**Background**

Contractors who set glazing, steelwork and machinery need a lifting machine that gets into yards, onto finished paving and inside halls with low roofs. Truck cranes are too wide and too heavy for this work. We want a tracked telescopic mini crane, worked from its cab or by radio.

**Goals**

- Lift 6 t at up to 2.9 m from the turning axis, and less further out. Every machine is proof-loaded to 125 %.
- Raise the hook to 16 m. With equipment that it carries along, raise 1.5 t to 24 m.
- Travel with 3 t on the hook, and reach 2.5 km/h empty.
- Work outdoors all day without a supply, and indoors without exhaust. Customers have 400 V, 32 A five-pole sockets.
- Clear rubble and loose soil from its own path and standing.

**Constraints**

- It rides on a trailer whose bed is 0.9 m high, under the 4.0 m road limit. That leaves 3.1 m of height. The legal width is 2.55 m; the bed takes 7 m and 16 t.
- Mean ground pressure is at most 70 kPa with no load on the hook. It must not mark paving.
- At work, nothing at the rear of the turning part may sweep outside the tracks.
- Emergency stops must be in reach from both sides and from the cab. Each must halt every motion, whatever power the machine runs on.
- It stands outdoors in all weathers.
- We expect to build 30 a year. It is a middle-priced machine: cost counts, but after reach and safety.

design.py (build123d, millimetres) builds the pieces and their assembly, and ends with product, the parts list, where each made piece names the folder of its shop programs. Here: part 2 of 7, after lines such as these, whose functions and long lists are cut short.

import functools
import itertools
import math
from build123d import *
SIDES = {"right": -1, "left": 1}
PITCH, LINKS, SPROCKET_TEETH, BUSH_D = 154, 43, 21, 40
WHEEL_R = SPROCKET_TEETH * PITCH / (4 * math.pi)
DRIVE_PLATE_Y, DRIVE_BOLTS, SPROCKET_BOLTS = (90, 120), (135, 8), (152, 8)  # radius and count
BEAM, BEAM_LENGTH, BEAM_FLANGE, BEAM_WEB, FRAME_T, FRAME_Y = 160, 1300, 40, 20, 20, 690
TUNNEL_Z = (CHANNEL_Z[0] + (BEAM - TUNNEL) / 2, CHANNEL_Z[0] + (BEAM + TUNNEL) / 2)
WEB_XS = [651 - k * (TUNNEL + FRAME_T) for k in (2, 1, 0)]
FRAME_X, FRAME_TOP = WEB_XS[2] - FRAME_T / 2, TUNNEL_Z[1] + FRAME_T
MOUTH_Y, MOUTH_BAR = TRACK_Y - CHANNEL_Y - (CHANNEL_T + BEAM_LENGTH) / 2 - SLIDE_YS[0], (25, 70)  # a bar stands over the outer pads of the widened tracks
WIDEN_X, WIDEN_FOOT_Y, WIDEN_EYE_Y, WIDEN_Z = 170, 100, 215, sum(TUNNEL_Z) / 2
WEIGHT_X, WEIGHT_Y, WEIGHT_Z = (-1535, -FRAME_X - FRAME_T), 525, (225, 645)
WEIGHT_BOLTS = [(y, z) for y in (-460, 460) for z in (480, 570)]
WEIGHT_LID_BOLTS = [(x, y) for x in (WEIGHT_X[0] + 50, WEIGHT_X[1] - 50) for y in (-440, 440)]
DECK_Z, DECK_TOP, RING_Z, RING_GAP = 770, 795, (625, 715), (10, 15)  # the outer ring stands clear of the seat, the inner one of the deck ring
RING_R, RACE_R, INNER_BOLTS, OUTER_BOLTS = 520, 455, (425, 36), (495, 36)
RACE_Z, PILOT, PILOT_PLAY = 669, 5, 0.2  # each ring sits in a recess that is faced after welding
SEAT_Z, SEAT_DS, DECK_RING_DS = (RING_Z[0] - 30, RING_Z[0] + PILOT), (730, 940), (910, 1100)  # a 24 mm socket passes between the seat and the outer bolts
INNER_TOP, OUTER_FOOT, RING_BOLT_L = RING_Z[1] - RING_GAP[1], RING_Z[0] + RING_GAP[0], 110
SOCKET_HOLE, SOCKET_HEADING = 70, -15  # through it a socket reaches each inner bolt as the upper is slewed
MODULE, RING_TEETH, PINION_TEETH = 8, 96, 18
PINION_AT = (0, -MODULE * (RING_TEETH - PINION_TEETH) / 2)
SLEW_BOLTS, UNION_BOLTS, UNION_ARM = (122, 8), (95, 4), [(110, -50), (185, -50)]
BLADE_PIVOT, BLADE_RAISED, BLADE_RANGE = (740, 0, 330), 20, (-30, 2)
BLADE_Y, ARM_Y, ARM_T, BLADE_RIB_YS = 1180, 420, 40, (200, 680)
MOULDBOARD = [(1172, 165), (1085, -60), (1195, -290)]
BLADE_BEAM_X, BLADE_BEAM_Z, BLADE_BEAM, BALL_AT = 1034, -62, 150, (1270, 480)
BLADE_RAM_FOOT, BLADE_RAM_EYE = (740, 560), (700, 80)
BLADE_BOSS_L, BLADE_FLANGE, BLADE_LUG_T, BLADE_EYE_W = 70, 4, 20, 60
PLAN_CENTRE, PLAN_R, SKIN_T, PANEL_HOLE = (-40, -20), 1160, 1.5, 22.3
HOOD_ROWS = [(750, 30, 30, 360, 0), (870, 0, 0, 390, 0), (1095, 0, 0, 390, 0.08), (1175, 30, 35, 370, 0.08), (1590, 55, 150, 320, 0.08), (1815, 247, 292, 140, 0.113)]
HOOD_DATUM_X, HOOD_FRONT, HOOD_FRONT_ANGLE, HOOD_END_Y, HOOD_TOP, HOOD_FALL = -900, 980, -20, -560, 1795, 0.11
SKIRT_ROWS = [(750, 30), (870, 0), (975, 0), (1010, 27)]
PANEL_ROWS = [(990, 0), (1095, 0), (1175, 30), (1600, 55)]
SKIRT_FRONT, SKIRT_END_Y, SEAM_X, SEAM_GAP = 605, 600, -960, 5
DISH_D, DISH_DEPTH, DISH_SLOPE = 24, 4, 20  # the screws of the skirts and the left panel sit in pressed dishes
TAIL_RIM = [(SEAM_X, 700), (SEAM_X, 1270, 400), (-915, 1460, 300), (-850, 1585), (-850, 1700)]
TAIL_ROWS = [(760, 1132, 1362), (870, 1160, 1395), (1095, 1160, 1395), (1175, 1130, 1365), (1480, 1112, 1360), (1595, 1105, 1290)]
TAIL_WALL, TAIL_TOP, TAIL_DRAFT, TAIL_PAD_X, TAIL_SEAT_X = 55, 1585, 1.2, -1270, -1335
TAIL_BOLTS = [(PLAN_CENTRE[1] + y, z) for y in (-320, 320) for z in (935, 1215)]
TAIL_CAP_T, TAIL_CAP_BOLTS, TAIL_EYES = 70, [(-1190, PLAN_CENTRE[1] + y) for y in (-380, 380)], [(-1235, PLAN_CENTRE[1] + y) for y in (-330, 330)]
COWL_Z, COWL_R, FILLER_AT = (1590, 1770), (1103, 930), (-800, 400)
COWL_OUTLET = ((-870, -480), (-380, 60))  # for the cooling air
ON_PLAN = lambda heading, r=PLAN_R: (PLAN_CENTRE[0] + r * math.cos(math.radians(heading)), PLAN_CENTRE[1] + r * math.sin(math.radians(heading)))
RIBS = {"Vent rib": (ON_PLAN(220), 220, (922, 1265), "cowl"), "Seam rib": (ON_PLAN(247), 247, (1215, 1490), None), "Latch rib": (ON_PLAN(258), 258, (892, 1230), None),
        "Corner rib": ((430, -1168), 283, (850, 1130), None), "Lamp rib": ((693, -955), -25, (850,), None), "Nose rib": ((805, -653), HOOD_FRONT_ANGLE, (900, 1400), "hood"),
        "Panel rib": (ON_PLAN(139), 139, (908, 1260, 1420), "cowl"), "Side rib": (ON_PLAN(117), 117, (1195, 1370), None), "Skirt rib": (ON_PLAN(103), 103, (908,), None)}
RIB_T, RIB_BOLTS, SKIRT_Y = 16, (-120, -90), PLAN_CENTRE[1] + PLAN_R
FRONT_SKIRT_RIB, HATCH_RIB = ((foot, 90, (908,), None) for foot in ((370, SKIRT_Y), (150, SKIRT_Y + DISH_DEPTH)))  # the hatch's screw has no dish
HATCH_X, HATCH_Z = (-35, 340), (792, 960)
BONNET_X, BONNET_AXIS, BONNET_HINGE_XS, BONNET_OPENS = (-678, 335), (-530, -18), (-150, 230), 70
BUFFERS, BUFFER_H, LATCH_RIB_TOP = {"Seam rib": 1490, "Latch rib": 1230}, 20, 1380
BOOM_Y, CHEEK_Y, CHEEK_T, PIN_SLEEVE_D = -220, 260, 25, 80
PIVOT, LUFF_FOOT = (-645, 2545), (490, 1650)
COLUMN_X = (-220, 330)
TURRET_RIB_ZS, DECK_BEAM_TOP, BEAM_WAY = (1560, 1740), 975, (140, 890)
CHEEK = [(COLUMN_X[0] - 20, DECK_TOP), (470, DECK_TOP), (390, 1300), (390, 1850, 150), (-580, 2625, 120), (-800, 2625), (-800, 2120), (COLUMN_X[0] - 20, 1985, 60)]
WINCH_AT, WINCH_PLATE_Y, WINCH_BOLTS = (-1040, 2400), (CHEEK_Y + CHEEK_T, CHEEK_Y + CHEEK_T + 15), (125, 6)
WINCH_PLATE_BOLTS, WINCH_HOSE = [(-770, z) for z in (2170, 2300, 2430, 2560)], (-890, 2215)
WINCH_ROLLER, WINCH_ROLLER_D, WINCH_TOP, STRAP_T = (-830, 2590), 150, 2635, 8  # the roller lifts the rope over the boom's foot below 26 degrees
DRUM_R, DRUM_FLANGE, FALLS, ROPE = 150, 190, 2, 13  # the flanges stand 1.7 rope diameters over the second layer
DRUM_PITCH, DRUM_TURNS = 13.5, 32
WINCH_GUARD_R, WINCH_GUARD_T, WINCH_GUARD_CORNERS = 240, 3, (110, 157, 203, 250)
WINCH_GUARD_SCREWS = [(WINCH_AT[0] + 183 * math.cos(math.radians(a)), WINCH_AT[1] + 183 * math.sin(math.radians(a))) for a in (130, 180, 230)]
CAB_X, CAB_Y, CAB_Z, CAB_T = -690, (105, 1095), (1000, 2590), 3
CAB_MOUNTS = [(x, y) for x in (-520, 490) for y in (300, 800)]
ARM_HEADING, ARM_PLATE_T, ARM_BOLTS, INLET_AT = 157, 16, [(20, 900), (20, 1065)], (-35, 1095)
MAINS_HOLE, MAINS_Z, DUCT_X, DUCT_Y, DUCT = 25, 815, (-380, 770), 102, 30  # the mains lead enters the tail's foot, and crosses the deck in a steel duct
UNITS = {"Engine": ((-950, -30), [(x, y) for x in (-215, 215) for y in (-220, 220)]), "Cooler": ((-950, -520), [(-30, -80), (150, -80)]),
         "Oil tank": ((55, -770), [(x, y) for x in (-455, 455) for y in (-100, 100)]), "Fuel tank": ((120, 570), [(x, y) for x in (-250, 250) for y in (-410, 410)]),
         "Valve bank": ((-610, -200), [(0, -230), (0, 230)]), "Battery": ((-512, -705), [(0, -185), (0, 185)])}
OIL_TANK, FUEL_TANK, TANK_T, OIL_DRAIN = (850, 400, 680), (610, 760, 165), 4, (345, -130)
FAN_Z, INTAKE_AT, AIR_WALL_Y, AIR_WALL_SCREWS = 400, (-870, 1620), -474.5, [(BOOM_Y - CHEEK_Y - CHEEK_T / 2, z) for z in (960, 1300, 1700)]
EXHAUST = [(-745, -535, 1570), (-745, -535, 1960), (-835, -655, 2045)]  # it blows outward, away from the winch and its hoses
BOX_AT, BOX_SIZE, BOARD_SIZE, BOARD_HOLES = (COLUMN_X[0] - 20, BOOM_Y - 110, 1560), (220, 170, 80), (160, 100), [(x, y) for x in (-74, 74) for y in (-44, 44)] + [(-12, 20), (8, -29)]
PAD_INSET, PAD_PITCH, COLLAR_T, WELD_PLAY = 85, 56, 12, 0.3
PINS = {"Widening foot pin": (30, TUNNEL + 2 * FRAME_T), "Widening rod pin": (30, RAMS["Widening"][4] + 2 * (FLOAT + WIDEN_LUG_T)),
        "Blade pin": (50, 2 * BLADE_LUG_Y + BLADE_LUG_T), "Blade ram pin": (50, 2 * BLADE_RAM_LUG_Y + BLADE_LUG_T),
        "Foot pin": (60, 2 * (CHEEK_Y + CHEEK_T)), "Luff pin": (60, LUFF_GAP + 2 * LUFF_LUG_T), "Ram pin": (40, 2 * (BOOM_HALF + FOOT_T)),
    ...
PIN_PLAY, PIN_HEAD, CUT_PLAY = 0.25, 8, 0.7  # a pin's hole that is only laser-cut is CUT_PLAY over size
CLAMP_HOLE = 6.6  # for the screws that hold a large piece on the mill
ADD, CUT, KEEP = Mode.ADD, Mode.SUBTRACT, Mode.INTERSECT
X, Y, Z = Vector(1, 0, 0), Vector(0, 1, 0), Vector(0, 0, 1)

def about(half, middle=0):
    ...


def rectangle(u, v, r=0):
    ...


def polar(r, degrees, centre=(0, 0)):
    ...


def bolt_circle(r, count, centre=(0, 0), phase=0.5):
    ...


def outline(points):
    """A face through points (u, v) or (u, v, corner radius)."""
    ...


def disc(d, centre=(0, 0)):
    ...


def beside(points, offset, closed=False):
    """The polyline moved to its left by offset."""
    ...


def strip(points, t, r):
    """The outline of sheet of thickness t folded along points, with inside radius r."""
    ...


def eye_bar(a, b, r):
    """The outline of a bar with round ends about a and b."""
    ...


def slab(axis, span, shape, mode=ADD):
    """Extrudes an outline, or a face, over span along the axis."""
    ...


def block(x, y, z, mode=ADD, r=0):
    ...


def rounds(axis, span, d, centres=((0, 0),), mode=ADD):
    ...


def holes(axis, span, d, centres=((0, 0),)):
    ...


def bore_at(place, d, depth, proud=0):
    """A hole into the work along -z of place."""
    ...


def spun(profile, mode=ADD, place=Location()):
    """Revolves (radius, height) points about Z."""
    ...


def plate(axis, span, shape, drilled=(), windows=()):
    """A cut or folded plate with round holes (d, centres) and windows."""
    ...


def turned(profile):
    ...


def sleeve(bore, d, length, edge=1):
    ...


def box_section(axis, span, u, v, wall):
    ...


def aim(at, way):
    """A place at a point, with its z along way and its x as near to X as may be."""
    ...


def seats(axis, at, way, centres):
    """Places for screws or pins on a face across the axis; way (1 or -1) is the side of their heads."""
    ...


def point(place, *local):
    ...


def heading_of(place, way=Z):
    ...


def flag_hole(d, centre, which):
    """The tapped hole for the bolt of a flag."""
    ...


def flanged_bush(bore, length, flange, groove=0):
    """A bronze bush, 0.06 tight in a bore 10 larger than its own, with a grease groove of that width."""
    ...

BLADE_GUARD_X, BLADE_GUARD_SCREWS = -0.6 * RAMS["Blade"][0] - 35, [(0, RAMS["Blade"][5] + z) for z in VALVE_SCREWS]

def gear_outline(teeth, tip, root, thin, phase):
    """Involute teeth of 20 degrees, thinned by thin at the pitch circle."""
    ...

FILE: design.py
def make_sprocket():
    with BuildPart() as part:
        rounds("Z", about(20), 2 * WHEEL_R + 22)
        seat, flank = BUSH_D / 2 + 0.1, math.radians(25)
        root = WHEEL_R - seat / math.sin(flank)
        mouth = (WHEEL_R + 13 - root) * math.tan(flank)
        gaps = [Rot(0, 0, 360 * k / SPROCKET_TEETH) * outline([(WHEEL_R + 13, -mouth), (root, 0, seat), (WHEEL_R + 13, mouth)]) for k in range(SPROCKET_TEETH)]
        slab("Z", about(20), Sketch(gaps), CUT)
        holes("Z", about(20), 264.2)
        holes("Z", about(20), 17.5, bolt_circle(*SPROCKET_BOLTS))
    return part.part


# ======== Centre frame, counterweight and slewing ring
WIDEN_FEET = [(s * WIDEN_X, -s * WIDEN_FOOT_Y) for s in SIDES.values()]


def make_frame_floor():
    return plate("Z", (TUNNEL_Z[0] - FRAME_T, TUNNEL_Z[0]), rectangle(about(FRAME_X), about(FRAME_Y)), [(30 + CUT_PLAY, WIDEN_FEET)], [rectangle(about(90), about(260), 80)])


def make_frame_top():
    return plate("Z", (TUNNEL_Z[1], FRAME_TOP), rectangle(about(FRAME_X), about(FRAME_Y)), [(30 + CUT_PLAY, WIDEN_FEET), (12, bolt_circle(*UNION_BOLTS)), (120, [(0, 0)])])


def make_frame_web():
    return plate("X", about(FRAME_T / 2), rectangle(about(FRAME_Y), TUNNEL_Z))


def frame_end(half, top, drilled):
    shape = [(-FRAME_Y, TUNNEL_Z[0] - FRAME_T), (FRAME_Y, TUNNEL_Z[0] - FRAME_T), (FRAME_Y, FRAME_TOP + 15), (half + 40, FRAME_TOP + 15, 30), (half, top, 30), (-half, top, 30), (-half - 40, FRAME_TOP + 15, 30), (-FRAME_Y, FRAME_TOP + 15)]
    return plate("X", about(FRAME_T / 2), shape, drilled)


def make_frame_rear():
    return frame_end(WEIGHT_Y, WEIGHT_Z[1] - 20, [(22, WEIGHT_BOLTS)])


def make_frame_front():
    return frame_end(200, 640, [(60, [(130, 480)])])


def make_frame_rib():
    """Behind each foot lug of the blade's cylinder, it takes the thrust down to the next web"""
    toe = WEB_XS[1] - FRAME_T / 2 - 4
    return plate("Y", about(BLADE_LUG_T / 2), [(toe, FRAME_TOP), (FRAME_X, FRAME_TOP), (FRAME_X, 615), (toe, FRAME_TOP + 10)])


def make_mouth_bar():
    """Spans the roof of two tunnels from web to web"""
    (t, h), x = MOUTH_BAR, WEB_XS[0] - FRAME_T / 2
    return plate("Y", about(t / 2), [(x, FRAME_TOP), (FRAME_X, FRAME_TOP), (FRAME_X, FRAME_TOP + 15), (FRAME_X - 30, FRAME_TOP + h), (x + 30, FRAME_TOP + h), (x, FRAME_TOP + 15)])


def make_ring_drum():
    with BuildPart() as part:
        rounds("Z", (FRAME_TOP, SEAT_Z[0]), 800)
        holes("Z", (FRAME_TOP, SEAT_Z[0]), 760)
        slab("Z", (FRAME_TOP, SEAT_Z[0]), [(0, 0), polar(500, 179.93), polar(500, 180.07)], CUT)  # the welded seam
    return part.part


def clamp_holes(d):
    """In a ring's rim, for the screws that hold it while it is faced."""
    return CLAMP_HOLE, bolt_circle(d / 2 - 8, 6, phase=0)


def make_ring_seat():
    with BuildPart() as part:
        add(plate("Z", SEAT_Z, disc(SEAT_DS[1]), [(SEAT_DS[0], [(0, 0)]), (16, bolt_circle(*INNER_BOLTS)), clamp_holes(SEAT_DS[1])]))
        holes("Z", (RING_Z[0], SEAT_Z[1]), 2 * RACE_R + PILOT_PLAY)
    return part.part


def make_deck_ring():
    """A girder under the deck, which spreads the turret's load over the outer bolts."""
    with BuildPart() as part:
        add(plate("Z", (RING_Z[1] - PILOT, DECK_Z), disc(DECK_RING_DS[1]), [(DECK_RING_DS[0], [(0, 0)]), clamp_holes(DECK_RING_DS[1])]))
        holes("Z", (RING_Z[1] - PILOT, RING_Z[1]), 2 * RING_R + PILOT_PLAY)
        holes("Z", (RING_Z[1], RING_Z[1] + 40), 16, bolt_circle(*OUTER_BOLTS))
    return part.part


def make_slew_inner():
    pitch, span = MODULE * RING_TEETH / 2, (RING_Z[0], INNER_TOP)
    with BuildPart() as part:
        spun([(300, span[0]), (RACE_R, span[0]), (RACE_R, RACE_Z - 12), (RACE_R + 12, RACE_Z), (RACE_R, RACE_Z + 12), (RACE_R, span[1]), (300, span[1])])
        slab("Z", span, gear_outline(RING_TEETH, pitch + 1.25 * MODULE, pitch - 0.7 * MODULE, -0.4, -90), CUT)
        holes("Z", span, 17.5, bolt_circle(*INNER_BOLTS))
    return part.part


def make_slew_outer():
    r, span = RACE_R + 0.1, (OUTER_FOOT, RING_Z[1])
    with BuildPart() as part:
        spun([(r, span[0]), (RING_R, span[0]), (RING_R, span[1]), (r, span[1]), (r, RACE_Z + 12), (r + 12, RACE_Z), (r, RACE_Z - 12)])
        holes("Z", span, 17.5, bolt_circle(*OUTER_BOLTS))
    return part.part


def make_union_stator():
    with BuildPart() as part:
        spun([(0, 370), (55, 370), (55, FRAME_TOP), (112, FRAME_TOP), (112, FRAME_TOP + 20), (68, FRAME_TOP + 20), (68, 700), (40.05, 700), (40.05, 500), (46, 500), (46, 470), (0, 470)])
        holes("Z", (FRAME_TOP, FRAME_TOP + 20), 13.5, bolt_circle(*UNION_BOLTS))
    return part.part


def make_union_rotor():
    """Spindle, with the slip ring and the slew encoder on top."""
    with BuildPart() as part:
        spun([(0, 470.5), (45.5, 470.5), (45.5, 499.5), (40, 499.5), (40, 700.5), (36, 700.5), (36, 785), (26, 785), (26, 940), (0, 940)])
        block(about(27), about(27), (785, 880), r=10)
    return part.part


def make_union_arm():
    """Takes the union's spindle round with the deck, by its flats."""
    return plate("Z", (DECK_TOP, DECK_TOP + 10), rectangle((-60, 220), (-90, 28), 10), [(13.5, UNION_ARM)], [rectangle(about(27.2), (-38, 50), 4)])


def make_weight_end():
    with BuildPart() as part:
        block(about(50), about(WEIGHT_Y), (WEIGHT_Z[0], WEIGHT_Z[1] - 20))
        holes("Z", (WEIGHT_Z[1] - 60, WEIGHT_Z[1]), 16, [(0, y) for _, y in WEIGHT_LID_BOLTS[:2]])
    return part.part


def make_weight_front():
    with BuildPart() as part:
        add(make_weight_end())
        holes("X", (0, 50), 20, WEIGHT_BOLTS)
    return part.part


def make_weight_side():
    return plate("Y", about(30), rectangle((WEIGHT_X[0] + 100, WEIGHT_X[1] - 100), (WEIGHT_Z[0], WEIGHT_Z[1] - 20)))


def make_weight_floor():
    return plate("Z", (WEIGHT_Z[0], WEIGHT_Z[0] + 120), rectangle((WEIGHT_X[0] + 100, WEIGHT_X[1] - 100), about(WEIGHT_Y - 60)))


def make_weight_lid():
    return plate("Z", (WEIGHT_Z[1] - 20, WEIGHT_Z[1]), rectangle((WEIGHT_X[0] - 8, WEIGHT_X[1]), about(WEIGHT_Y + 8), 20), [(17.5, WEIGHT_LID_BOLTS)], [rectangle(about(25, -1350), about(70), 24)])


# ======== Blade
def make_blade_lug():
    root = FRAME_X + FRAME_T - BLADE_PIVOT[0]
    return plate("Y", about(BLADE_LUG_T / 2), [(root, -95), (60, -60, 55), (60, 60, 55), (root, 95)], [(50 + CUT_PLAY, [(0, 0)]), flag_hole(50, (0, 0), "blade")])


def make_mouldboard():
    return plate("Y", about(BLADE_Y - 12), strip(MOULDBOARD, 10, 380))


def make_cutting_edge():
    front = beside(MOULDBOARD, 13)
    way = (Vector(*front[2]) - Vector(*front[1])).normalized()
    return plate("Y", about(BLADE_Y - 12), strip([(front[2][0] + way.X * s, front[2][1] + way.Y * s) for s in (-70, 45)], 16, 0))


def make_blade_top():
    return plate("Z", (MOULDBOARD[0][1] + 2, MOULDBOARD[0][1] + 12), rectangle((MOULDBOARD[0][0] - 110, MOULDBOARD[0][0] + 8), about(BLADE_Y - 12)))


def make_blade_end():
    return plate("Y", about(6), [(1190, 182), (1040, 182, 20), (945, 20, 20), (945, -150, 20), (1060, -300, 20), (1232, -322), (1150, -165, 300), (1125, -40, 300)], [(40, [(1075, 105)])])


def make_blade_beam():
    return box_section("Y", about(BLADE_Y - 12), about(BLADE_BEAM / 2, BLADE_BEAM_X), about(BLADE_BEAM / 2, BLADE_BEAM_Z), 10)


def make_blade_rib():
    back = beside(MOULDBOARD, -5)
    top, low = MOULDBOARD[0][1] + 2, BLADE_BEAM_Z + BLADE_BEAM / 2
    on_back = lambda z: (back[0][0] + (back[1][0] - back[0][0]) * (z - back[0][1]) / (back[1][1] - back[0][1]), z)
    return plate("Y", about(6), [(980, low), (1085, low), (1100, 70), on_back(110), on_back(top - 15), (1140, top), (1068, top)])


def make_blade_arm():
    back = BLADE_BEAM_X - BLADE_BEAM / 2
    return plate("Y", about(ARM_T / 2), [(-66, -66, 62), (420, -95, 400), (back, BLADE_BEAM_Z - 56), (back, BLADE_BEAM_Z + 56), (520, 95, 400), (-66, 66, 62)], [(90 + WELD_PLAY, [(0, 0)])])


def make_ball_bracket():
    top = MOULDBOARD[0][1] + 12
    return plate("Z", (top, top + 15), rectangle((MOULDBOARD[0][0] - 80, BALL_AT[0] + 40), about(40, BALL_AT[1]), 20), [(22, [BALL_AT])])


def make_spare_ball():
    """The weight for a single fall, which travels on the blade; its origin is its top."""
    with BuildPart() as part:
        spun([(0, 0), (22, 0), (22, -45), (60, -50, 20), (95, -85, 30), (95, -190, 30), (40, -225), (0, -225)])
        slab("Y", about(14), [(-20, -220), (20, -220), (50, -290, 30), (20, -345, 30), (-45, -335, 20), (-45, -280), (-28, -280), (-20, -315, 10), (20, -310, 15)])
        holes("Z", (-40, 0), 20)
    return part.part


def make_blade_boss():
    return sleeve(60, 90, BLADE_BOSS_L)


def make_blade_bush():
    return flanged_bush(50, BLADE_BOSS_L / 2 - 1, BLADE_FLANGE)


def make_blade_ram_lug():
    back, top = BLADE_BEAM_X - BLADE_BEAM / 2, BLADE_BEAM_Z + BLADE_BEAM / 2
    x, z = BLADE_RAM_EYE
    return plate("Y", about(BLADE_LUG_T / 2), [(x - 58, z + 58, 52), (x - 58, z - 50, 52), (back, BLADE_BEAM_Z - 56), (back, top), (back + 110, top), (back + 80, top + 70, 30)], [(50 + CUT_PLAY, [BLADE_RAM_EYE]), flag_hole(50, BLADE_RAM_EYE, "blade ram eye")])


def make_blade_foot_lug():
    root = FRAME_X + FRAME_T - BLADE_RAM_FOOT[0]
    return plate("Y", about(BLADE_LUG_T / 2), [(root, -150), (56, -50, 50), (56, 56, 50), (root, 70)], [(50 + CUT_PLAY, [(0, 0)]), flag_hole(50, (0, 0), "blade ram foot")])


def make_blade_guard():
    """A roof over the cylinder and its rod."""
    x = BLADE_GUARD_X - 2
    with BuildPart() as part:
        slab("Z", (90, 680), strip([(x + 42, -90), (x, -45), (x, 45), (x + 42, 90)], 4, 8))
        holes("X", about(2, x), 9, BLADE_GUARD_SCREWS)
    return part.part


# ======== Deck, turret and winch
CHEEK_YS = [BOOM_Y + s * (CHEEK_Y + CHEEK_T / 2) for s in (-1, 1)]
SOCKET_AT = polar(INNER_BOLTS[0], SOCKET_HEADING)
UNIT_BOLTS = {name: [(at[0] + x, at[1] + y) for x, y in bolts] for name, (at, bolts) in UNITS.items()}
RIB_FEET = [polar(x, heading, foot) for foot, heading, *_ in [*RIBS.values(), FRONT_SKIRT_RIB, HATCH_RIB] for x in RIB_BOLTS]
SIDE_RIB_FEET = [polar(x, RIBS["Side rib"][1], RIBS["Side rib"][0]) for x in RIB_BOLTS]
BOX_SCREWS = [(BOX_AT[1] + y, BOX_AT[2] + z) for y in (-BOX_SIZE[0] / 2 - 12, BOX_SIZE[0] / 2 + 12) for z in (-60, 60)]
CONTROLLER_AT = (BOOM_Y + 150, 1560)
CONTROLLER_SCREWS = [(CONTROLLER_AT[0], CONTROLLER_AT[1] + z) for z in (-125, 125)]
SAFETY_AT = (BOX_AT[1], 1200)
SAFETY_SCREWS = [(SAFETY_AT[0], SAFETY_AT[1] + z) for z in (-95, 95)]
HOOD_TOP_PLACE = Pos(HOOD_DATUM_X, 0, HOOD_TOP) * Rot(0, math.degrees(math.atan(HOOD_FALL)), 0)


def on_hood_top(x, y):
    return (x - HOOD_DATUM_X) * math.hypot(1, HOOD_FALL), y


BONNET_HINGES = [HOOD_TOP_PLACE * Pos(*on_hood_top(x, BONNET_AXIS[0]), BONNET_AXIS[1]) for x in BONNET_HINGE_XS]
HINGE_WALL = CHEEK_YS[0] - CHEEK_T / 2 - BONNET_AXIS[0]
HINGE_BOLTS, HINGE_SCREWS = [(x, -50) for x in (-55, 55)], [(x, -48) for x in (-25, 25)]


def make_deck():
    y = PLAN_CENTRE[1]
    rear = [(0, 1110, 900), (-420, 1030, 900), (-740, 830, 600), (-900, 700), (-945, 640), (-1170, 570), (-1275, 380, 30)]
    shape = [(570, y - 1110, 330), (790, -570, 60), (790, 480, 40), (560, 580, 40), (560, y + 1110, 80), *((u, y + v, *r) for u, v, *r in rear), *((u, y - v, *r) for u, v, *r in rear[::-1])]
    return plate("Z", (DECK_Z, DECK_TOP), shape, [(78, [(0, 0)]), (200, [PINION_AT]), (SOCKET_HOLE, [SOCKET_AT]), (60, [[a + b for a, b in zip(UNITS["Oil tank"][0], OIL_DRAIN)]]), (17.5, CAB_MOUNTS), (9, RIB_FEET),
                 (12, bolt_circle(*SLEW_BOLTS, PINION_AT) + UNION_ARM + [p for bolts in UNIT_BOLTS.values() for p in bolts])])


def make_turret_cheek():
    hinge_holes = [(p.X, p.Z) for hinge in BONNET_HINGES for x, z in HINGE_BOLTS for p in [point(hinge, x, 0, z)]]
    with BuildPart() as part:
        add(plate("Y", about(CHEEK_T / 2), CHEEK, [(PIN_SLEEVE_D + WELD_PLAY, [PIVOT]), flag_hole(60, PIVOT, "foot"), (20, WINCH_PLATE_BOLTS), (110, [(-90, 900), (220, 900)]), (8, hinge_holes)], [eye_bar((-650, 2335), (-650, 2400), 30)]))
        holes("X", (CHEEK[0][0], CHEEK[0][0] + 20), 6, [(y - CHEEK_YS[0], z) for y, z in AIR_WALL_SCREWS])
    return part.part


def make_turret_back():
    span = about(CHEEK_Y, BOOM_Y)
    return plate("X", (COLUMN_X[0] - 20, COLUMN_X[0]), rectangle(span, (DECK_TOP, 1965)), [(6, BOX_SCREWS + CONTROLLER_SCREWS + SAFETY_SCREWS)], [rectangle(about(170, BOOM_Y), (860, 1080), 60)])


def make_turret_front():
    return plate("X", (COLUMN_X[1], COLUMN_X[1] + 25), rectangle(about(CHEEK_Y, BOOM_Y), (DECK_TOP, 1780)), [(70, [(BOOM_Y + s * 170, 1380) for s in (-1, 1)])])


def make_turret_rib():
    """Behind the front, it takes the luffing cylinder's thrust from the lugs to the cheeks"""
    return plate("Z", about(CHEEK_T / 2), rectangle((COLUMN_X[1] - 180, COLUMN_X[1]), about(CHEEK_Y, BOOM_Y)))


def make_deck_beam():
    """Carries the turret's back on across the left of the deck ring"""
    y, (near, far), top = BOOM_Y + CHEEK_Y + CHEEK_T, about(DUCT / 2 + 1, DUCT_Y), DECK_TOP + DUCT + 2
    shape = [(y, DECK_TOP), (near, DECK_TOP), (near, top, 4), (far, top, 4), (far, DECK_TOP), (560, DECK_TOP), (560, 850), (300, DECK_BEAM_TOP), (y, DECK_BEAM_TOP)]
    return plate("X", (COLUMN_X[0] - 20, COLUMN_X[0]), shape, [(60, [BEAM_WAY])])


def make_mains_duct():
    return box_section("X", DUCT_X, about(DUCT / 2, DUCT_Y), (DECK_TOP, DECK_TOP + DUCT), 2)


def make_turret_heel():
    """Carries the left cheek on across the rear of the deck ring"""
    x = COLUMN_X[0] - 20
    return plate("Y", about(CHEEK_T / 2), [(x, DECK_TOP), (x, 1120), (-520, 850), (-520, DECK_TOP)])


def make_blanking_plug():
    r = SOCKET_HOLE / 2
    return turned([(0, -15), (r - 1, -15), (r + 0.2, -12), (r + 0.2, 0), (r + 6, 0), (r + 5, 4), (0, 4)])


def make_turret_belly():
    return plate("Y", about(CHEEK_Y, BOOM_Y), strip([(-720, 2112), (COLUMN_X[0] - 25, 1998)], 12, 0))


def make_turret_lug():
    root, (x, z) = COLUMN_X[1] + 25, LUFF_FOOT
    return plate("Y", about(12.5), [(root, 1250), (x + 85, z - 45, 80), (x + 70, z + 85, 75), (root, 1775)], [(PIN_SLEEVE_D + WELD_PLAY, [LUFF_FOOT]), flag_hole(60, LUFF_FOOT, "luff foot")])


def make_pin_sleeve():
    """The turned seat of a pin, welded flush into a cheek or lug."""
    return sleeve(PINS["Foot pin"][0], PIN_SLEEVE_D, CHEEK_T)


def make_winch_plate():
    x, z = WINCH_AT
    shape = [(-735, 2120, 20), (-735, WINCH_TOP, 20), (-880, WINCH_TOP, 100), (x - 200, z + 180, 190), (x - 200, z - 160, 190), (-880, 2120, 100)]
    return plate("Y", about(7.5), shape, [(22, WINCH_PLATE_BOLTS), (181, [WINCH_AT]), (17.5, bolt_circle(*WINCH_BOLTS, WINCH_AT)), (40 + CUT_PLAY, [WINCH_ROLLER]), (50, [WINCH_HOSE]), (8, WINCH_GUARD_SCREWS)])


def make_winch_strap():
    shape = [(-735, 2120, 20), (-735, WINCH_TOP, 20), (-870, WINCH_TOP, 20), (-870, 2540, 40), (-850, 2480, 40), (-850, 2230, 40), (-805, 2120, 20)]
    return plate("Y", about(STRAP_T / 2), shape, [(22, WINCH_PLATE_BOLTS), (40 + CUT_PLAY, [WINCH_ROLLER])])


def make_winch_roller():
    r, w, end = WINCH_ROLLER_D / 2, CHEEK_Y - 5, WINCH_PLATE_Y[0] - 0.5
    return turned([(20, -end), (27, -end), (27, -w), (r - 4, -w), (r, 4 - w), (r, w - 4), (r - 4, w), (27, w), (27, end), (20, end)])


WINCH_GUARD, WINCH_GUARD_Y = [polar(WINCH_GUARD_R, a, WINCH_AT) for a in WINCH_GUARD_CORNERS], WINCH_PLATE_Y[1] + 0.3


def make_winch_guard():
    """With its two rims it is a hood, which is screwed over the winch plates."""
    (x, z), (u, v) = WINCH_GUARD[:2]
    with BuildPart() as part:
        slab("Y", about(WINCH_GUARD_Y), strip(WINCH_GUARD, WINCH_GUARD_T, 30))
        slab("X", about(10, u), Sketch([outline(rectangle((y, y + 190), about(6, WINCH_AT[1] + dz), 5)) for y in (-210, 20) for dz in (-44, -22, 0, 22, 44)]), CUT)
        lip = Plane((x, 0, z), x_dir=(u - x, 0, v - z), z_dir=(v - z, 0, x - u))
        extrude(lip * outline(rectangle((-30, 125), about(235), 20)), 5, both=True, mode=CUT)  # the rope's way out with the boom steep
    return part.part


def make_winch_guard_rim():
    outer = [(*p, (30 + WINCH_GUARD_T) * (0 < k < 3)) for k, p in enumerate(beside(WINCH_GUARD, -WINCH_GUARD_T / 2))]
    inner = [(*polar(178, a, WINCH_AT), 100 * (0 < k < 3)) for k, a in enumerate(WINCH_GUARD_CORNERS)]
    return plate("Y", about(WINCH_GUARD_T / 2), outer + inner[::-1], [(9, WINCH_GUARD_SCREWS)])


def make_winch_frame():
    """Motor, brake, reducer case and outboard bearing, along Z, with the motor at -Z."""
    w = WINCH_PLATE_Y[0]
    with BuildPart() as part:
        spun([(0, -w - 15), (90, -w - 15), (90, -w), (150, -w), (150, -w + 40), (70, -w + 40), (70, w - 40), (150, w - 40), (150, w), (90, w), (90, w + 15), (0, w + 15)])
        rounds("Z", (-w - 60, -w), 130)
        block(about(45), about(55), (-w - 95, -w - 58), r=8)
        block(about(30), (-83, -55), (-w - 92, -w - 40), r=4)  # counterbalance valve
        for s in (-1, 1):
            holes("Z", (s * w, s * (w - 40)), 16, bolt_circle(*WINCH_BOLTS))
    return part.part


def make_winch_drum():
    w, half = WINCH_PLATE_Y[0] - 41, DRUM_TURNS * DRUM_PITCH / 2
    turns = [p for k in range(DRUM_TURNS) for p in ((DRUM_R - 7, k * DRUM_PITCH - half), (DRUM_R - 4, (k + 0.5) * DRUM_PITCH - half))]
    return turned([(70.05, -w), (DRUM_FLANGE, -w), (DRUM_FLANGE, -half), *turns, (DRUM_R - 7, half), (DRUM_FLANGE, half), (DRUM_FLANGE, w), (70.05, w)])


# ======== Tail
TAIL_ROOF, TAIL_LIP_R = TAIL_TOP - TAIL_WALL - 10, TAIL_ROWS[5][1] - TAIL_WALL - 12
ROOM_ROWS = [(720, *TAIL_ROWS[0][1:]), *TAIL_ROWS[1:4], (1455, *TAIL_ROWS[4][1:]), (TAIL_ROOF, TAIL_ROWS[5][1], TAIL_ROWS[5][2] + 15)]


def tail_body(wall, rows):
    """The tail's outer form, or its room, carried on past the rim."""
    def plan(z, flank, bulge):
        flank, bulge = flank - wall, bulge - wall
        edge = [polar(flank, 180 - a, PLAN_CENTRE) for a in (75, 57, 41)]
        nose = [polar(r, 180 - a, PLAN_CENTRE) for r, a in ((bulge - 70, 31.5), (bulge - 20, 28.5), (bulge, 24))]
        left = [Vector(*p, z) for p in edge + nose]
        right = [Vector(p.X, 2 * PLAN_CENTRE[1] - p.Y, z) for p in left]
        sides = [e for p in (left, right) for e in (Edge.make_three_point_arc(*p[:3]), Edge.make_line(p[2], p[3]), Edge.make_three_point_arc(*p[3:]))]
        return Wire([*sides[:3], Edge.make_three_point_arc(left[5], (PLAN_CENTRE[0] - bulge, PLAN_CENTRE[1], z), right[5]), *sides[:2:-1], Edge.make_line(right[0], left[0])])
    return Solid.make_loft([plan(*row) for row in rows], ruled=True)


def drafted(low, high):
    """A side outline between two heights that narrows toward the rear."""
    lean = 700 * math.tan(math.radians(TAIL_DRAFT))
    return [(-850 + 700, low - lean), (-850 + 700, high + lean), (-850 - 700, high - lean), (-850 - 700, low + lean)]


def tail_room():
    with BuildPart() as part:
        add(tail_body(TAIL_WALL, ROOM_ROWS))
        rounds("Z", (1450, 1700), 2 * TAIL_LIP_R, [PLAN_CENTRE])
        for y, z in TAIL_BOLTS:
            spun([(0, 0), (45, 0), (70, 90), (0, 90)], CUT, aim((TAIL_PAD_X, y, z), -X))
    return part.part


def tail_outside():
    with BuildPart() as part:
        add(tail_body(0, TAIL_ROWS))
        slab("Y", about(1300), drafted(DECK_Z, TAIL_TOP), KEEP)
        for y, z in TAIL_BOLTS:
            spun([(0, 0), (34, 0), (70, 90), (0, 90)], CUT, aim((TAIL_SEAT_X, y, z), -X))
        panel = [Pos(x, PLAN_CENTRE[1], 1372) * (Plane.YZ * outline(rectangle(about(310 + grow), about(50 + grow), 20))) for x, grow in ((-1500, 30), (-1300, -10))]
        add(Solid.make_loft([f.outer_wire() for f in panel]) - Solid.make_cylinder(1350, 400, Plane((*PLAN_CENTRE, 1200))), mode=CUT)
    return part.part


def tail_casting():
    with BuildPart() as part:
        add(tail_outside())
        add(tail_room(), mode=CUT)
        slab("Y", about(1300), [*TAIL_RIM, (0, 1700), (0, 700)], CUT)
    return part.part


def make_tail():
    with BuildPart() as part:
        add(tail_casting())
        holes("X", (TAIL_SEAT_X - 1, TAIL_PAD_X), 22, TAIL_BOLTS)
        for place in TAIL_CAP_SEATS:
            bore_at(place * Pos(0, 0, -TAIL_CAP_T), 20, 38)
        for place in ARM_BOLT_SEATS:
            bore_at(place * Pos(0, 0, -ARM_PLATE_T - 10), 12, 22, 10)
        bore_at(MAINS_ENTRY, MAINS_HOLE, TAIL_WALL + 20, 10)
    return part.part


TAIL_CAP_PLACE = Pos(-850, 0, TAIL_TOP) * Rot(0, -TAIL_DRAFT, 0) * Pos(850, 0, 0)
TAIL_CAP_SEATS = [TAIL_CAP_PLACE * Pos(x, y, TAIL_CAP_T) for x, y in TAIL_CAP_BOLTS]
ARM_PLACE = Pos(*ON_PLAN(ARM_HEADING, TAIL_ROWS[1][2]), 0) * Rot(0, 0, ARM_HEADING)
ARM_BOLT_SEATS = [ARM_PLACE * place for place in seats("X", ARM_PLATE_T, 1, ARM_BOLTS)]
TAIL_FOOT_SLOPE = (TAIL_ROWS[1][2] - TAIL_ROWS[0][2]) / (TAIL_ROWS[1][0] - TAIL_ROWS[0][0])
MAINS_ENTRY = ARM_PLACE * aim((TAIL_FOOT_SLOPE * (MAINS_Z - TAIL_ROWS[1][0]), 0, MAINS_Z), (1, 0, -TAIL_FOOT_SLOPE))


def make_mains_grommet():
    r = MAINS_HOLE / 2
    return turned([(9, -TAIL_WALL - 8), (r - 1, -TAIL_WALL - 8), (r + 0.2, -TAIL_WALL - 5), (r + 0.2, 0), (r + 6, 0), (r + 5, 5), (9, 5)])


def make_tail_cap():
    with BuildPart() as part:
        rounds("Z", (0, TAIL_CAP_T), 2 * 1285, [PLAN_CENTRE])
        holes("Z", (0, TAIL_CAP_T), 2 * (COWL_R[0] + 12), [PLAN_CENTRE])
        slab("Z", (0, TAIL_CAP_T), [PLAN_CENTRE, ON_PLAN(148, 2000), ON_PLAN(212, 2000)], KEEP)
        holes("Z", (0, TAIL_CAP_T), 22, TAIL_CAP_BOLTS)
        holes("Z", (TAIL_CAP_T - 42, TAIL_CAP_T), 20, TAIL_EYES)
    return part.part


def make_eye_bolt():
    """DIN 580, M20."""
    with BuildPart() as part:
        spun([(0, -30), (10, -30), (10, 0), (20, 0), (20, 8), (12, 14), (0, 14)])
        with Locations(Pos(0, 0, 35) * Rot(0, 90, 0)):
            Torus(28, 8)
    return part.part


def make_tail_post():
    with BuildPart() as part:
        block((TAIL_PAD_X, TAIL_PAD_X + 70), about(30), (DECK_TOP, 1260))
        holes("X", (TAIL_PAD_X, TAIL_PAD_X + 70), 20, [(0, z) for _, z in TAIL_BOLTS[:2]])
    return part.part


# ======== Covers, cut from one skin
def walled(rows, wall):
    """Rows (height, inset, ...) moved inward by wall, square to the skin."""
    moved = beside([(row[1], row[0]) for row in rows], -wall)
    return [(z, inset, *((row[2] + inset - row[1], row[3] - inset + row[1], row[4]) if len(row) > 2 else ())) for row, (inset, z) in zip(rows, moved)]

@functools.cache
def hood_body(wall=0.0):
    def plan(z, inset, front, corner, fall):
        r, (cx, cy), normal = PLAN_R - inset, PLAN_CENTRE, polar(1, HOOD_FRONT_ANGLE)
        centre = ((HOOD_FRONT - front - corner - normal[1] * (cy - r + corner)) / normal[0], cy - r + corner)
        flat = [*(polar(r, a, PLAN_CENTRE) for a in (180, 225, 270)), *(polar(corner, a, centre) for a in (-90, (HOOD_FRONT_ANGLE - 90) / 2, HOOD_FRONT_ANGLE)), ((HOOD_FRONT - front - normal[1] * cy) / normal[0], cy)]
        p = [Vector(x, y, z - fall * (x - HOOD_DATUM_X)) for x, y in flat]
        return Wire([Edge.make_three_point_arc(*p[:3]), Edge.make_line(p[2], p[3]), Edge.make_three_point_arc(*p[3:6]), Edge.make_line(p[5], p[6]), Edge.make_line(p[6], p[0])])
    return Solid.make_loft([plan(*row) for row in walled(HOOD_ROWS, wall)], ruled=True)


@functools.cache
def cab_side_body(upper, wall=0.0):
    def plan(z, inset):
        r, (cx, cy), corner = PLAN_R - inset, PLAN_CENTRE, 110 - inset
        centre = (SKIRT_FRONT - 110, cy + PLAN_R - 110)
        p = [Vector(*q, z) for q in (*(polar(r, a, PLAN_CENTRE) for a in (180, 135, 90)), *(polar(corner, a, centre) for a in (90, 45, 0)), (SKIRT_FRONT - inset, cy))]
        return Wire([Edge.make_three_point_arc(*p[:3]), Edge.make_line(p[2], p[3]), Edge.make_three_point_arc(*p[3:6]), Edge.make_line(p[5], p[6]), Edge.make_line(p[6], p[0])])
    return Solid.make_loft([plan(*row) for row in walled(PANEL_ROWS if upper else SKIRT_ROWS, wall)], ruled=True)


def cowl_body(wall=0.0):
    rise = math.atan2(COWL_Z[1] - COWL_Z[0], COWL_R[0] - COWL_R[1])
    low = (COWL_R[0] + 40 / math.tan(rise), COWL_Z[0] - 40)
    profile = beside([low, (COWL_R[1], COWL_Z[1]), (0, COWL_Z[1])], wall)
    return Pos(*PLAN_CENTRE) * turned([(0, profile[0][1]), profile[0], (*profile[1], 20 - wall), (0, profile[2][1])])


@functools.cache
def skin_at(foot, heading, z):
    """The place on the outer skin, z outward, that faces the heading from foot at height z."""
    body = hood_body() if foot[1] < 0 else cab_side_body(z > CAB_Z[0])
    way = Vector(*polar(1, heading))
    start = Vector(*foot, z) + way * 200
    at, normal = min(body.find_intersection_points(Axis(start, -way)), key=lambda hit: (hit[0] - start).length)
    return aim(at, normal * math.copysign(1, normal.dot(way)))


def hood_line(z, x, fall=HOOD_ROWS[2][4]):
    return x, z - fall * (x - HOOD_DATUM_X)


def hood_top(x, down=0):
    return hood_line(HOOD_TOP - down, x, HOOD_FALL)


# What sits in the skin: its hole, and for each the foot, heading and height.
FITTINGS = {"screw": (9, [(foot, heading, z) for foot, heading, heights, _ in [*RIBS.values(), FRONT_SKIRT_RIB] for z in heights]),
            "stop": (PANEL_HOLE, [((77, -1180), 270, 917), (ON_PLAN(129), 129, 1300)]), "handle": (PANEL_HOLE, [(ON_PLAN(261), 261, 1330), (ON_PLAN(136), 136, 1270)]),
            "lamp": (70, [((735, -850), HOOD_FRONT_ANGLE, 910), ((SKIRT_FRONT, 850), 0, 910)]), "plug": (SOCKET_HOLE, [((SKIRT_FRONT, 720), 0, 910)]), "hatch": (9, [(*HATCH_RIB[:2], HATCH_RIB[2][0])])}
SEAM, G = 1190, SEAM_GAP
# The vent is punched with its panel turned by so many degrees.
VENT_TURN, VENT_WINDOW = 6, [(-725, 1520, 20), (-580, 1500, 20), (-455, 1228, 15), (-745, 1222, 15), (-785, 1356, 40)]
NOSE_WINDOW = [(-1075, 1385, 15), (-690, 1375, 15), (-680, 1075, 15), (-975, 1085, 90), (-1100, 1190, 90)]
COVERS = {
    "Right skirt": [(SEAM_X + G, DECK_Z), (900, DECK_Z), hood_line(SEAM, 900), hood_line(SEAM, SEAM_X + G)],
    "Vent panel": [hood_line(SEAM + G, SEAM_X + G), hood_line(SEAM + G, -415), (-415, 1246), (-583, 1555), (-845, 1576, 20), (-910, 1458, 300), (SEAM_X + G, 1270, 400)],
    "Hood side": [hood_line(SEAM + G, -410), hood_line(SEAM + G, 87), (255, 1480), hood_top(BONNET_X[1]), hood_top(BONNET_X[0] - 2), (-695, 1569), (-580, 1560), (-410, 1248)],
    "Hood nose": [hood_line(SEAM + G, 92), hood_line(SEAM + G, 900), hood_top(900), hood_top(BONNET_X[1] + G), (260, 1479)],
    "Left skirt": [(SEAM_X + G, DECK_Z), (700, DECK_Z), (700, CAB_Z[0]), (SEAM_X + G, CAB_Z[0])],
    "Left panel": [(SEAM_X + G, CAB_Z[0] + G), (-365, CAB_Z[0] + G, 10), (-575, 1578, 15), (-845, 1578, 20), (-910, 1458, 300), (SEAM_X + G, 1270, 400)]}


def dish_depth(foot, heading, z):
    return DISH_DEPTH * ((foot[1] > 0 or z < CAB_Z[0]) and foot != RIBS["Nose rib"][0])


def screw_seat(*spot):
    return skin_at(*spot) * Pos(0, 0, -dish_depth(*spot))


def on_cover(name, place):
    p = place.position
    return (p.Y > 0) == name.startswith("Left") and (Plane.XZ * outline(COVERS[name])).is_inside((p.X, 0, p.Z))


def cover_skin(name, wall=0.0):
    slope, rise = math.radians(DISH_SLOPE), 2 * DISH_DEPTH + wall
    r = DISH_D / 2 + wall * math.tan(slope / 2)
    with BuildPart() as part:
        add(cab_side_body(name == "Left panel", wall) if name.startswith("Left") else hood_body(wall))
        for spot in FITTINGS["screw"][1]:
            if dish_depth(*spot) and on_cover(name, screw_seat(*spot)):
                spun([(0, -wall), (r, -wall), (r + rise / math.tan(slope), rise - wall), (0, rise - wall)], CUT, screw_seat(*spot))
    return part.part


def on_skin(kind):
    return [(screw_seat if kind == "screw" else skin_at)(*spot) for spot in FITTINGS[kind][1]]


def cover_openings(name):
    """Round holes (place, diameter) and windows (axis, outline)."""
    windows = {"Vent panel": [("Y", VENT_WINDOW)], "Hood nose": [("X", NOSE_WINDOW)], "Left skirt": [("Y", rectangle((HATCH_X[0] + 20, HATCH_X[1] - 20), (HATCH_Z[0] + 18, 885), 15))]}
    return [(place, d) for kind, (d, _) in FITTINGS.items() for place in on_skin(kind) if on_cover(name, place)] + windows.get(name, [])


def prism(axis, span, shape, turn=0):
    return Rot(0, 0, -turn) * plate(axis, span, shape)


def pierce(openings, turn=0):
    for where, size in openings:
        if isinstance(where, Location):
            bore_at(where, size, 20, 20)
        else:
            add(prism(where, about(2000), size, turn), mode=CUT)


def cover(name):
    with BuildPart() as part:
        add(cover_skin(name))
        slab("Y", (SKIRT_END_Y, 1300) if name.startswith("Left") else (-1300, HOOD_END_Y), COVERS[name], KEEP)
        add(cover_skin(name, SKIN_T), mode=CUT)
        pierce(cover_openings(name), VENT_TURN * (name == "Vent panel"))
    return part.part


def make_right_skirt():
    return cover("Right skirt")


def make_vent_panel():
    return cover("Vent panel")


def make_hood_side():
    return cover("Hood side")


def make_hood_nose():
    return cover("Hood nose")


def make_left_skirt():
    return cover("Left skirt")


def make_left_panel():
    return cover("Left panel")


def make_skirt_hatch():
    y, (low, inset), (knee, _) = SKIRT_Y, *SKIRT_ROWS[:2]
    with BuildPart() as part:
        slab("X", HATCH_X, strip(beside([(y - inset, low), (y, knee), (y, CAB_Z[0])], -SKIN_T / 2 - 0.1), SKIN_T, SKIN_T))
        slab("Y", about(50, y), rectangle(HATCH_X, (low - 10, HATCH_Z[1]), 15), KEEP)
        extrude(Plane((0, y - inset * (knee - HATCH_Z[0]) / (knee - low), HATCH_Z[0]), x_dir=X, z_dir=(0, -inset, low - knee)) * outline(rectangle(about(500), about(50))), 100, mode=CUT)
        holes("Y", about(5, y), 9, [(HATCH_RIB[0][0], HATCH_RIB[2][0])])
    return part.part


GRILLE_WALLS = (SKIN_T + 0.1, 2 * SKIN_T + 0.1)
GRILLES = {"Vent grille": (VENT_TURN, "Y", (-1300, HOOD_END_Y), VENT_WINDOW), "Nose grille": (0, "X", (300, 900), NOSE_WINDOW)}
SLOT, SLOT_PITCH = 8, 11


def grille(name):
    """Slotted sheet, cut to size and pressed to its panel by hand. Only the slots that show in the window are drawn"""
    turn, axis, span, window = GRILLES[name]
    (left, right), (low, high) = ((min(p[k] for p in window), max(p[k] for p in window)) for k in (0, 1))
    rows = [outline(rectangle((u, u + SLOT), z)) for u in range(left + 6, right - 12, SLOT_PITCH) for z in ((low, (low + high) / 2 - 2), ((low + high) / 2 + 2, high))]
    slots = Sketch([face for face in (Sketch(rows) & outline(beside(window, -4, True))).faces() if face.area > 150])
    with BuildPart() as part:
        add(hood_body(GRILLE_WALLS[0]))
        add(prism(axis, span, beside(window, 14, True), turn), mode=KEEP)
        add(hood_body(GRILLE_WALLS[1]), mode=CUT)
        add(prism(axis, span, slots, turn), mode=CUT)
    return part.part


def make_vent_grille():
    return grille("Vent grille")


def make_nose_grille():
    return grille("Nose grille")


RIB_REACH = {"Vent rib": 305, "Nose rib": 350, "Panel rib": 278}
TOP_SCREWS = {name: polar(20 - RIB_REACH[name], heading, foot) for name, (foot, heading, _, top) in RIBS.items() if top}
TOP_SEATS = {name: Pos(x, y, COWL_Z[1]) if RIBS[name][3] == "cowl" else aim((x, y, hood_top(x)[1]), heading_of(HOOD_TOP_PLACE)) for name, (x, y) in TOP_SCREWS.items()}
HOSE_SLOT = (-440, (-400, -40))  # open toward the turret, so that the cowl comes off with the hoses in place
COWL_PLAN = [(-1200, -900), (-700, -950), (-686, -690), (-686, -512), (COLUMN_X[0] - 25, -512), (COLUMN_X[0] - 25, HOSE_SLOT[1][0]), *((HOSE_SLOT[0], y, 50) for y in HOSE_SLOT[1]),
             (COLUMN_X[0] - 25, HOSE_SLOT[1][1]), (COLUMN_X[0] - 25, 95), (CAB_X - 8, 95), (CAB_X - 8, 950), (-1200, 900)]
COWL_OPENINGS = [("Z", rectangle(*COWL_OUTLET, 20)), (Pos(*FILLER_AT, COWL_Z[1]), 50),
                 (Pos(*EXHAUST[0][:2], COWL_Z[1]), 76), *((TOP_SEATS[name], 9) for name in TOP_SEATS if RIBS[name][3] == "cowl")]


def make_cowl():
    with BuildPart() as part:
        add(cowl_body())
        slab("Z", (COWL_Z[0], 1800), COWL_PLAN, KEEP)
        add(cowl_body(SKIN_T), mode=CUT)
        pierce(COWL_OPENINGS)
    return part.part


def make_cowl_mesh():
    (x0, x1), (y0, y1) = COWL_OUTLET
    rows = ((y0 + 14, (y0 + y1) / 2 - 8), ((y0 + y1) / 2 + 8, y1 - 14))
    return plate("Z", (COWL_Z[1], COWL_Z[1] + 2), rectangle((x0 - 12, x1 + 12), (y0 - 12, y1 + 12), 30), windows=[eye_bar((x, a), (x, b), SLOT / 2) for x in range(x0 + 9, x1 - 4, 12) for a, b in rows])


def roof_sheet(corners, drilled, windows=()):
    """A part of the hood's flat top, which is welded to its skin along the rim."""
    rim = (hood_body(SKIN_T + 0.1) & HOOD_TOP_PLACE * Face.make_rect(6000, 6000)).faces()[0]
    with BuildPart() as part:
        extrude(HOOD_TOP_PLACE.inverse() * rim, 2, dir=-Z)
        add(plate("Z", (-2, 0), [on_hood_top(*p) for p in corners], drilled, windows), mode=KEEP)
    return part.part


def make_hood_top():
    screws = [(on_hood_top(x, 0)[0] + u, BONNET_AXIS[0] + v) for x in BONNET_HINGE_XS for u, v in HINGE_SCREWS]
    window = [(*on_hood_top(x, y), 20) for x, y in ((-400, -660), (-400, -730), (-130, -850), (120, -850), (120, -660))]
    return roof_sheet([p[:2] for p in rectangle(BONNET_X, (-1300, BONNET_AXIS[0] + 5))], [(6.6, screws)], [window])


def make_nose_top():
    x = BONNET_X[1] + G
    return roof_sheet([(x, -515), (x, -1300), (900, -1300), (900, HOOD_END_Y), (525, HOOD_END_Y), (525, -515)], [(9, [on_hood_top(*TOP_SCREWS["Nose rib"])])])


def make_mirror_foot():
    return plate("Z", (0, 10), disc(80))


def hinge_sector(r, start, end):
    return [(0, 0), *(polar(r, a) for a in (start, (start + end) / 2, end))]


def make_bonnet_hinge():
    """The half on the turret, along X, with the bar on which the open bonnet stops. Its torsion bars are left undrawn"""
    with BuildPart() as part:
        slab("X", about(80), hinge_sector(22, -80 - BONNET_OPENS - 25, -80 - BONNET_OPENS))
        rounds("X", about(80), 28)
        block(about(80), (0, HINGE_WALL), (-14, -2))
        holes("X", about(40), 28.2)
        block(about(40), (0, HINGE_WALL), (-14, -2), CUT)
        block(about(80), (HINGE_WALL - 6, HINGE_WALL), (-70, -2))
        rounds("X", about(80), 12)
        holes("Y", (0, HINGE_WALL), 9, HINGE_BOLTS)
    return part.part


def make_bonnet_leaf():
    top = -BONNET_AXIS[1] - 2
    with BuildPart() as part:
        rounds("X", about(39.95), 28)
        block(about(39.95), (-70, 0), (top - 8, top))
        slab("X", about(39.95), hinge_sector(22, -80, -55))
        holes("X", about(40), 12.1)
        holes("Z", (top - 8, top), 6, HINGE_SCREWS)
    return part.part


def make_buffer():
    return turned([(0, -BUFFER_H), (10, -BUFFER_H), (12.5, 2.5 - BUFFER_H), (12.5, 0), (4, 0), (4, -16), (0, -16)])


def make_hood_mesh():
    shape = [(*on_hood_top(x, y), 20) for x, y in ((-440, -635), (-440, -750), (-135, -880), (160, -880), (160, -635))]
    return plate("Z", (0, 2), shape, windows=[eye_bar(on_hood_top(x, -670), on_hood_top(x, max(-840, -724 - 0.44 * (x + 390))), SLOT / 2) for x in range(-390, 115, 12)])


def rib(name):
    """An upright in the plane of its heading, x outward from the skirt's line, with an ear under each cover screw or buffer."""
    foot, heading, heights, top = RIBS[name]
    place, narrow = (Pos(*foot) * Rot(0, 0, heading)).inverse(), name == "Side rib"  # that one stands between the cab and its panel
    skin = lambda z, gap: ((place * skin_at(foot, heading, z)).position.X - gap, z)
    edge = [(-70, DECK_TOP)] + [(-38, 900), (-38, 1060)] * narrow
    for z in heights:
        slant = abs(heading_of(place * skin_at(foot, heading, z)).Y) * RIB_T / 2
        ear = SKIN_T + (BUFFER_H + 0.1 if BUFFERS.get(name) == z else max(0.3, slant + 0.1)) + dish_depth(foot, heading, z) / heading_of(place * skin_at(foot, heading, z)).X
        flank = 10 if narrow else max(34, ear + 15)
        edge += [skin(z - 34, flank), skin(z - 12, ear), skin(z + 12, ear), skin(z + 34, flank)]
    if name == "Latch rib":
        edge += [skin(LATCH_RIB_TOP, 20)]
    if top:
        reach, seat = RIB_REACH[name], place * TOP_SEATS[name]
        under = lambda s: (s, seat.position.Z - (SKIN_T if top == "cowl" else 2) - (s - seat.position.X) * heading_of(seat).X / heading_of(seat).Z - abs(heading_of(seat).Y) * RIB_T / 2)
        knee = (edge[-1][0] - 25, min(1540, under(-reach)[1] - 150))
        edge += [knee, under(-reach + 40), under(-reach), (-reach, under(-reach)[1] - 50), (knee[0] - 55, knee[1] - 20), (-135, 1100)]
    else:
        edge += [(-66, edge[-1][1]), (-66, 970), (-135, 900)] if narrow else [(-135, edge[-1][1])]
    with BuildPart() as part:
        slab("Y", about(RIB_T / 2), edge + [(-135, DECK_TOP)])
        holes("Z", (DECK_TOP, DECK_TOP + 26), 8, [(x, 0) for x in RIB_BOLTS])
        for seat in [screw_seat(foot, heading, z) for z in heights if BUFFERS.get(name) != z] + ([TOP_SEATS[name]] if top else []):
            bore_at(place * seat, 8, 26)
    return part.part


def make_vent_rib():
    return rib("Vent rib")


def make_seam_rib():
    return rib("Seam rib")


def make_latch_rib():
    return rib("Latch rib")


def make_corner_rib():
    return rib("Corner rib")


def make_nose_rib():
    return rib("Nose rib")


def make_panel_rib():
    return rib("Panel rib")


def make_skirt_rib():
    return rib("Skirt rib")


def make_lamp_rib():
    return rib("Lamp rib")


def make_side_rib():
    return rib("Side rib")


def make_stop_button():
    return turned([(0, -40), (10, -40), (10, -16), (11, -16), (11, 0), (30, 0), (30, 1.5), (14.75, 1.5), (14.75, 11), (9, 11), (9, 20), (20, 20), (20, 33), (14, 39), (0, 39)])


def make_panel_nut():
    return plate("Z", (-6, 0), bolt_circle(15.5, 6), [(22, [(0, 0)])])


def make_work_lamp():
    return turned([(0, -45), (25, -45), (34.8, -25), (34.8, -8), (35.5, -3), (35.5, -2.2), (34.8, -2.2), (34.8, 0), (44, 0), (42, 6), (32, 8), (0, 14)])


def make_handle():
    """Its latch, which turns behind the frame, is left undrawn"""
    with BuildPart() as part:
        rounds("Z", (-16, 0), 22)
        slab("Z", (0, 9), eye_bar((0, -38), (0, 38), 22))
        slab("Z", (4, 9), eye_bar((0, -36), (0, 10), 13), CUT)
    return part.part


# ======== Power train and tanks, each with its origin on the deck
def make_engine():
    """Four cylinders across the machine, the fan toward -Y and the flywheel housing toward +Y."""
    with BuildPart() as part:
        block(about(110), about(230), (45, 170), r=25)  # sump
        block(about(140), about(265), (170, 470), r=20)
        block(about(115), about(255), (470, 600), r=20)  # head
        block(about(85), about(240), (600, 665), r=30)
        rounds("Y", (265, 380), 400, [(0, 270)])
        rounds("Y", (-340, -265), 140, [(0, 250), (0, 440)])
        rounds("Y", (-375, -335), 380, [(0, FAN_Z)])  # fan
        rounds("Y", (-250, -80), 125, [(-175, 420)])  # alternator
        rounds("Y", (20, 270), 100, [(-175, 230)])  # starter
        rounds("Y", about(190), 80, [(150, 540), (-140, 560)])  # manifolds
        rounds("Z", (230, 380), 90, [(170, 40)])  # oil filter
        for x, y in UNITS["Engine"][1]:
            rounds("Z", (0, 40), 80, [(x, y)])
            slab("Y", about(35, y), [(x + math.copysign(35, x), 40), (x - math.copysign(90, x), 40), (x - math.copysign(90, x), 200), (x - math.copysign(45, x), 52), (x + math.copysign(35, x), 52)])
        holes("Z", (0, 52), 13.5, UNITS["Engine"][1])
        holes("Y", (350, 380), 12, [(-90, 270), (90, 270)])
    return part.part


def make_air_cleaner():
    with BuildPart() as part:
        rounds("Y", (-100, 200), 160, [(0, 755)])
        block(about(30), (0, 100), (665, 690))
    return part.part


def make_pump():
    """Along Z from its SAE C flange."""
    with BuildPart() as part:
        slab("Z", (0, 20), eye_bar((-90, 0), (90, 0), 24))
        rounds("Z", (0, 60), 135)
        block(about(70), about(80), (60, 200), r=25)
        block(about(25), (75, 125), (80, 180), r=5)  # load-sensing regulator
        holes("Z", (0, 20), 13.5, [(-90, 0), (90, 0)])
    return part.part


def make_cooler():
    """Its shroud reaches round the fan."""
    with BuildPart() as part:
        block(about(230), about(45), (0, 640), r=10)
        block((-60, 180), (-100, 0), (0, 8))
        block(about(220), (45, 105), (20, 630))
        rounds("Y", (105, 145), 404, [(0, FAN_Z)])
        block(about(217), (45, 102), (23, 627), CUT)
        holes("Y", (100, 145), 398, [(0, FAN_Z)])
        slab("Y", (-45, -38), Sketch([outline(rectangle(about(200), about(14, z))) for z in range(90, 600, 42)]), CUT)
        rounds("Z", (640, 665), 50, [(150, 0)])
        holes("Z", (0, 8), 13.5, UNITS["Cooler"][1])
    return part.part
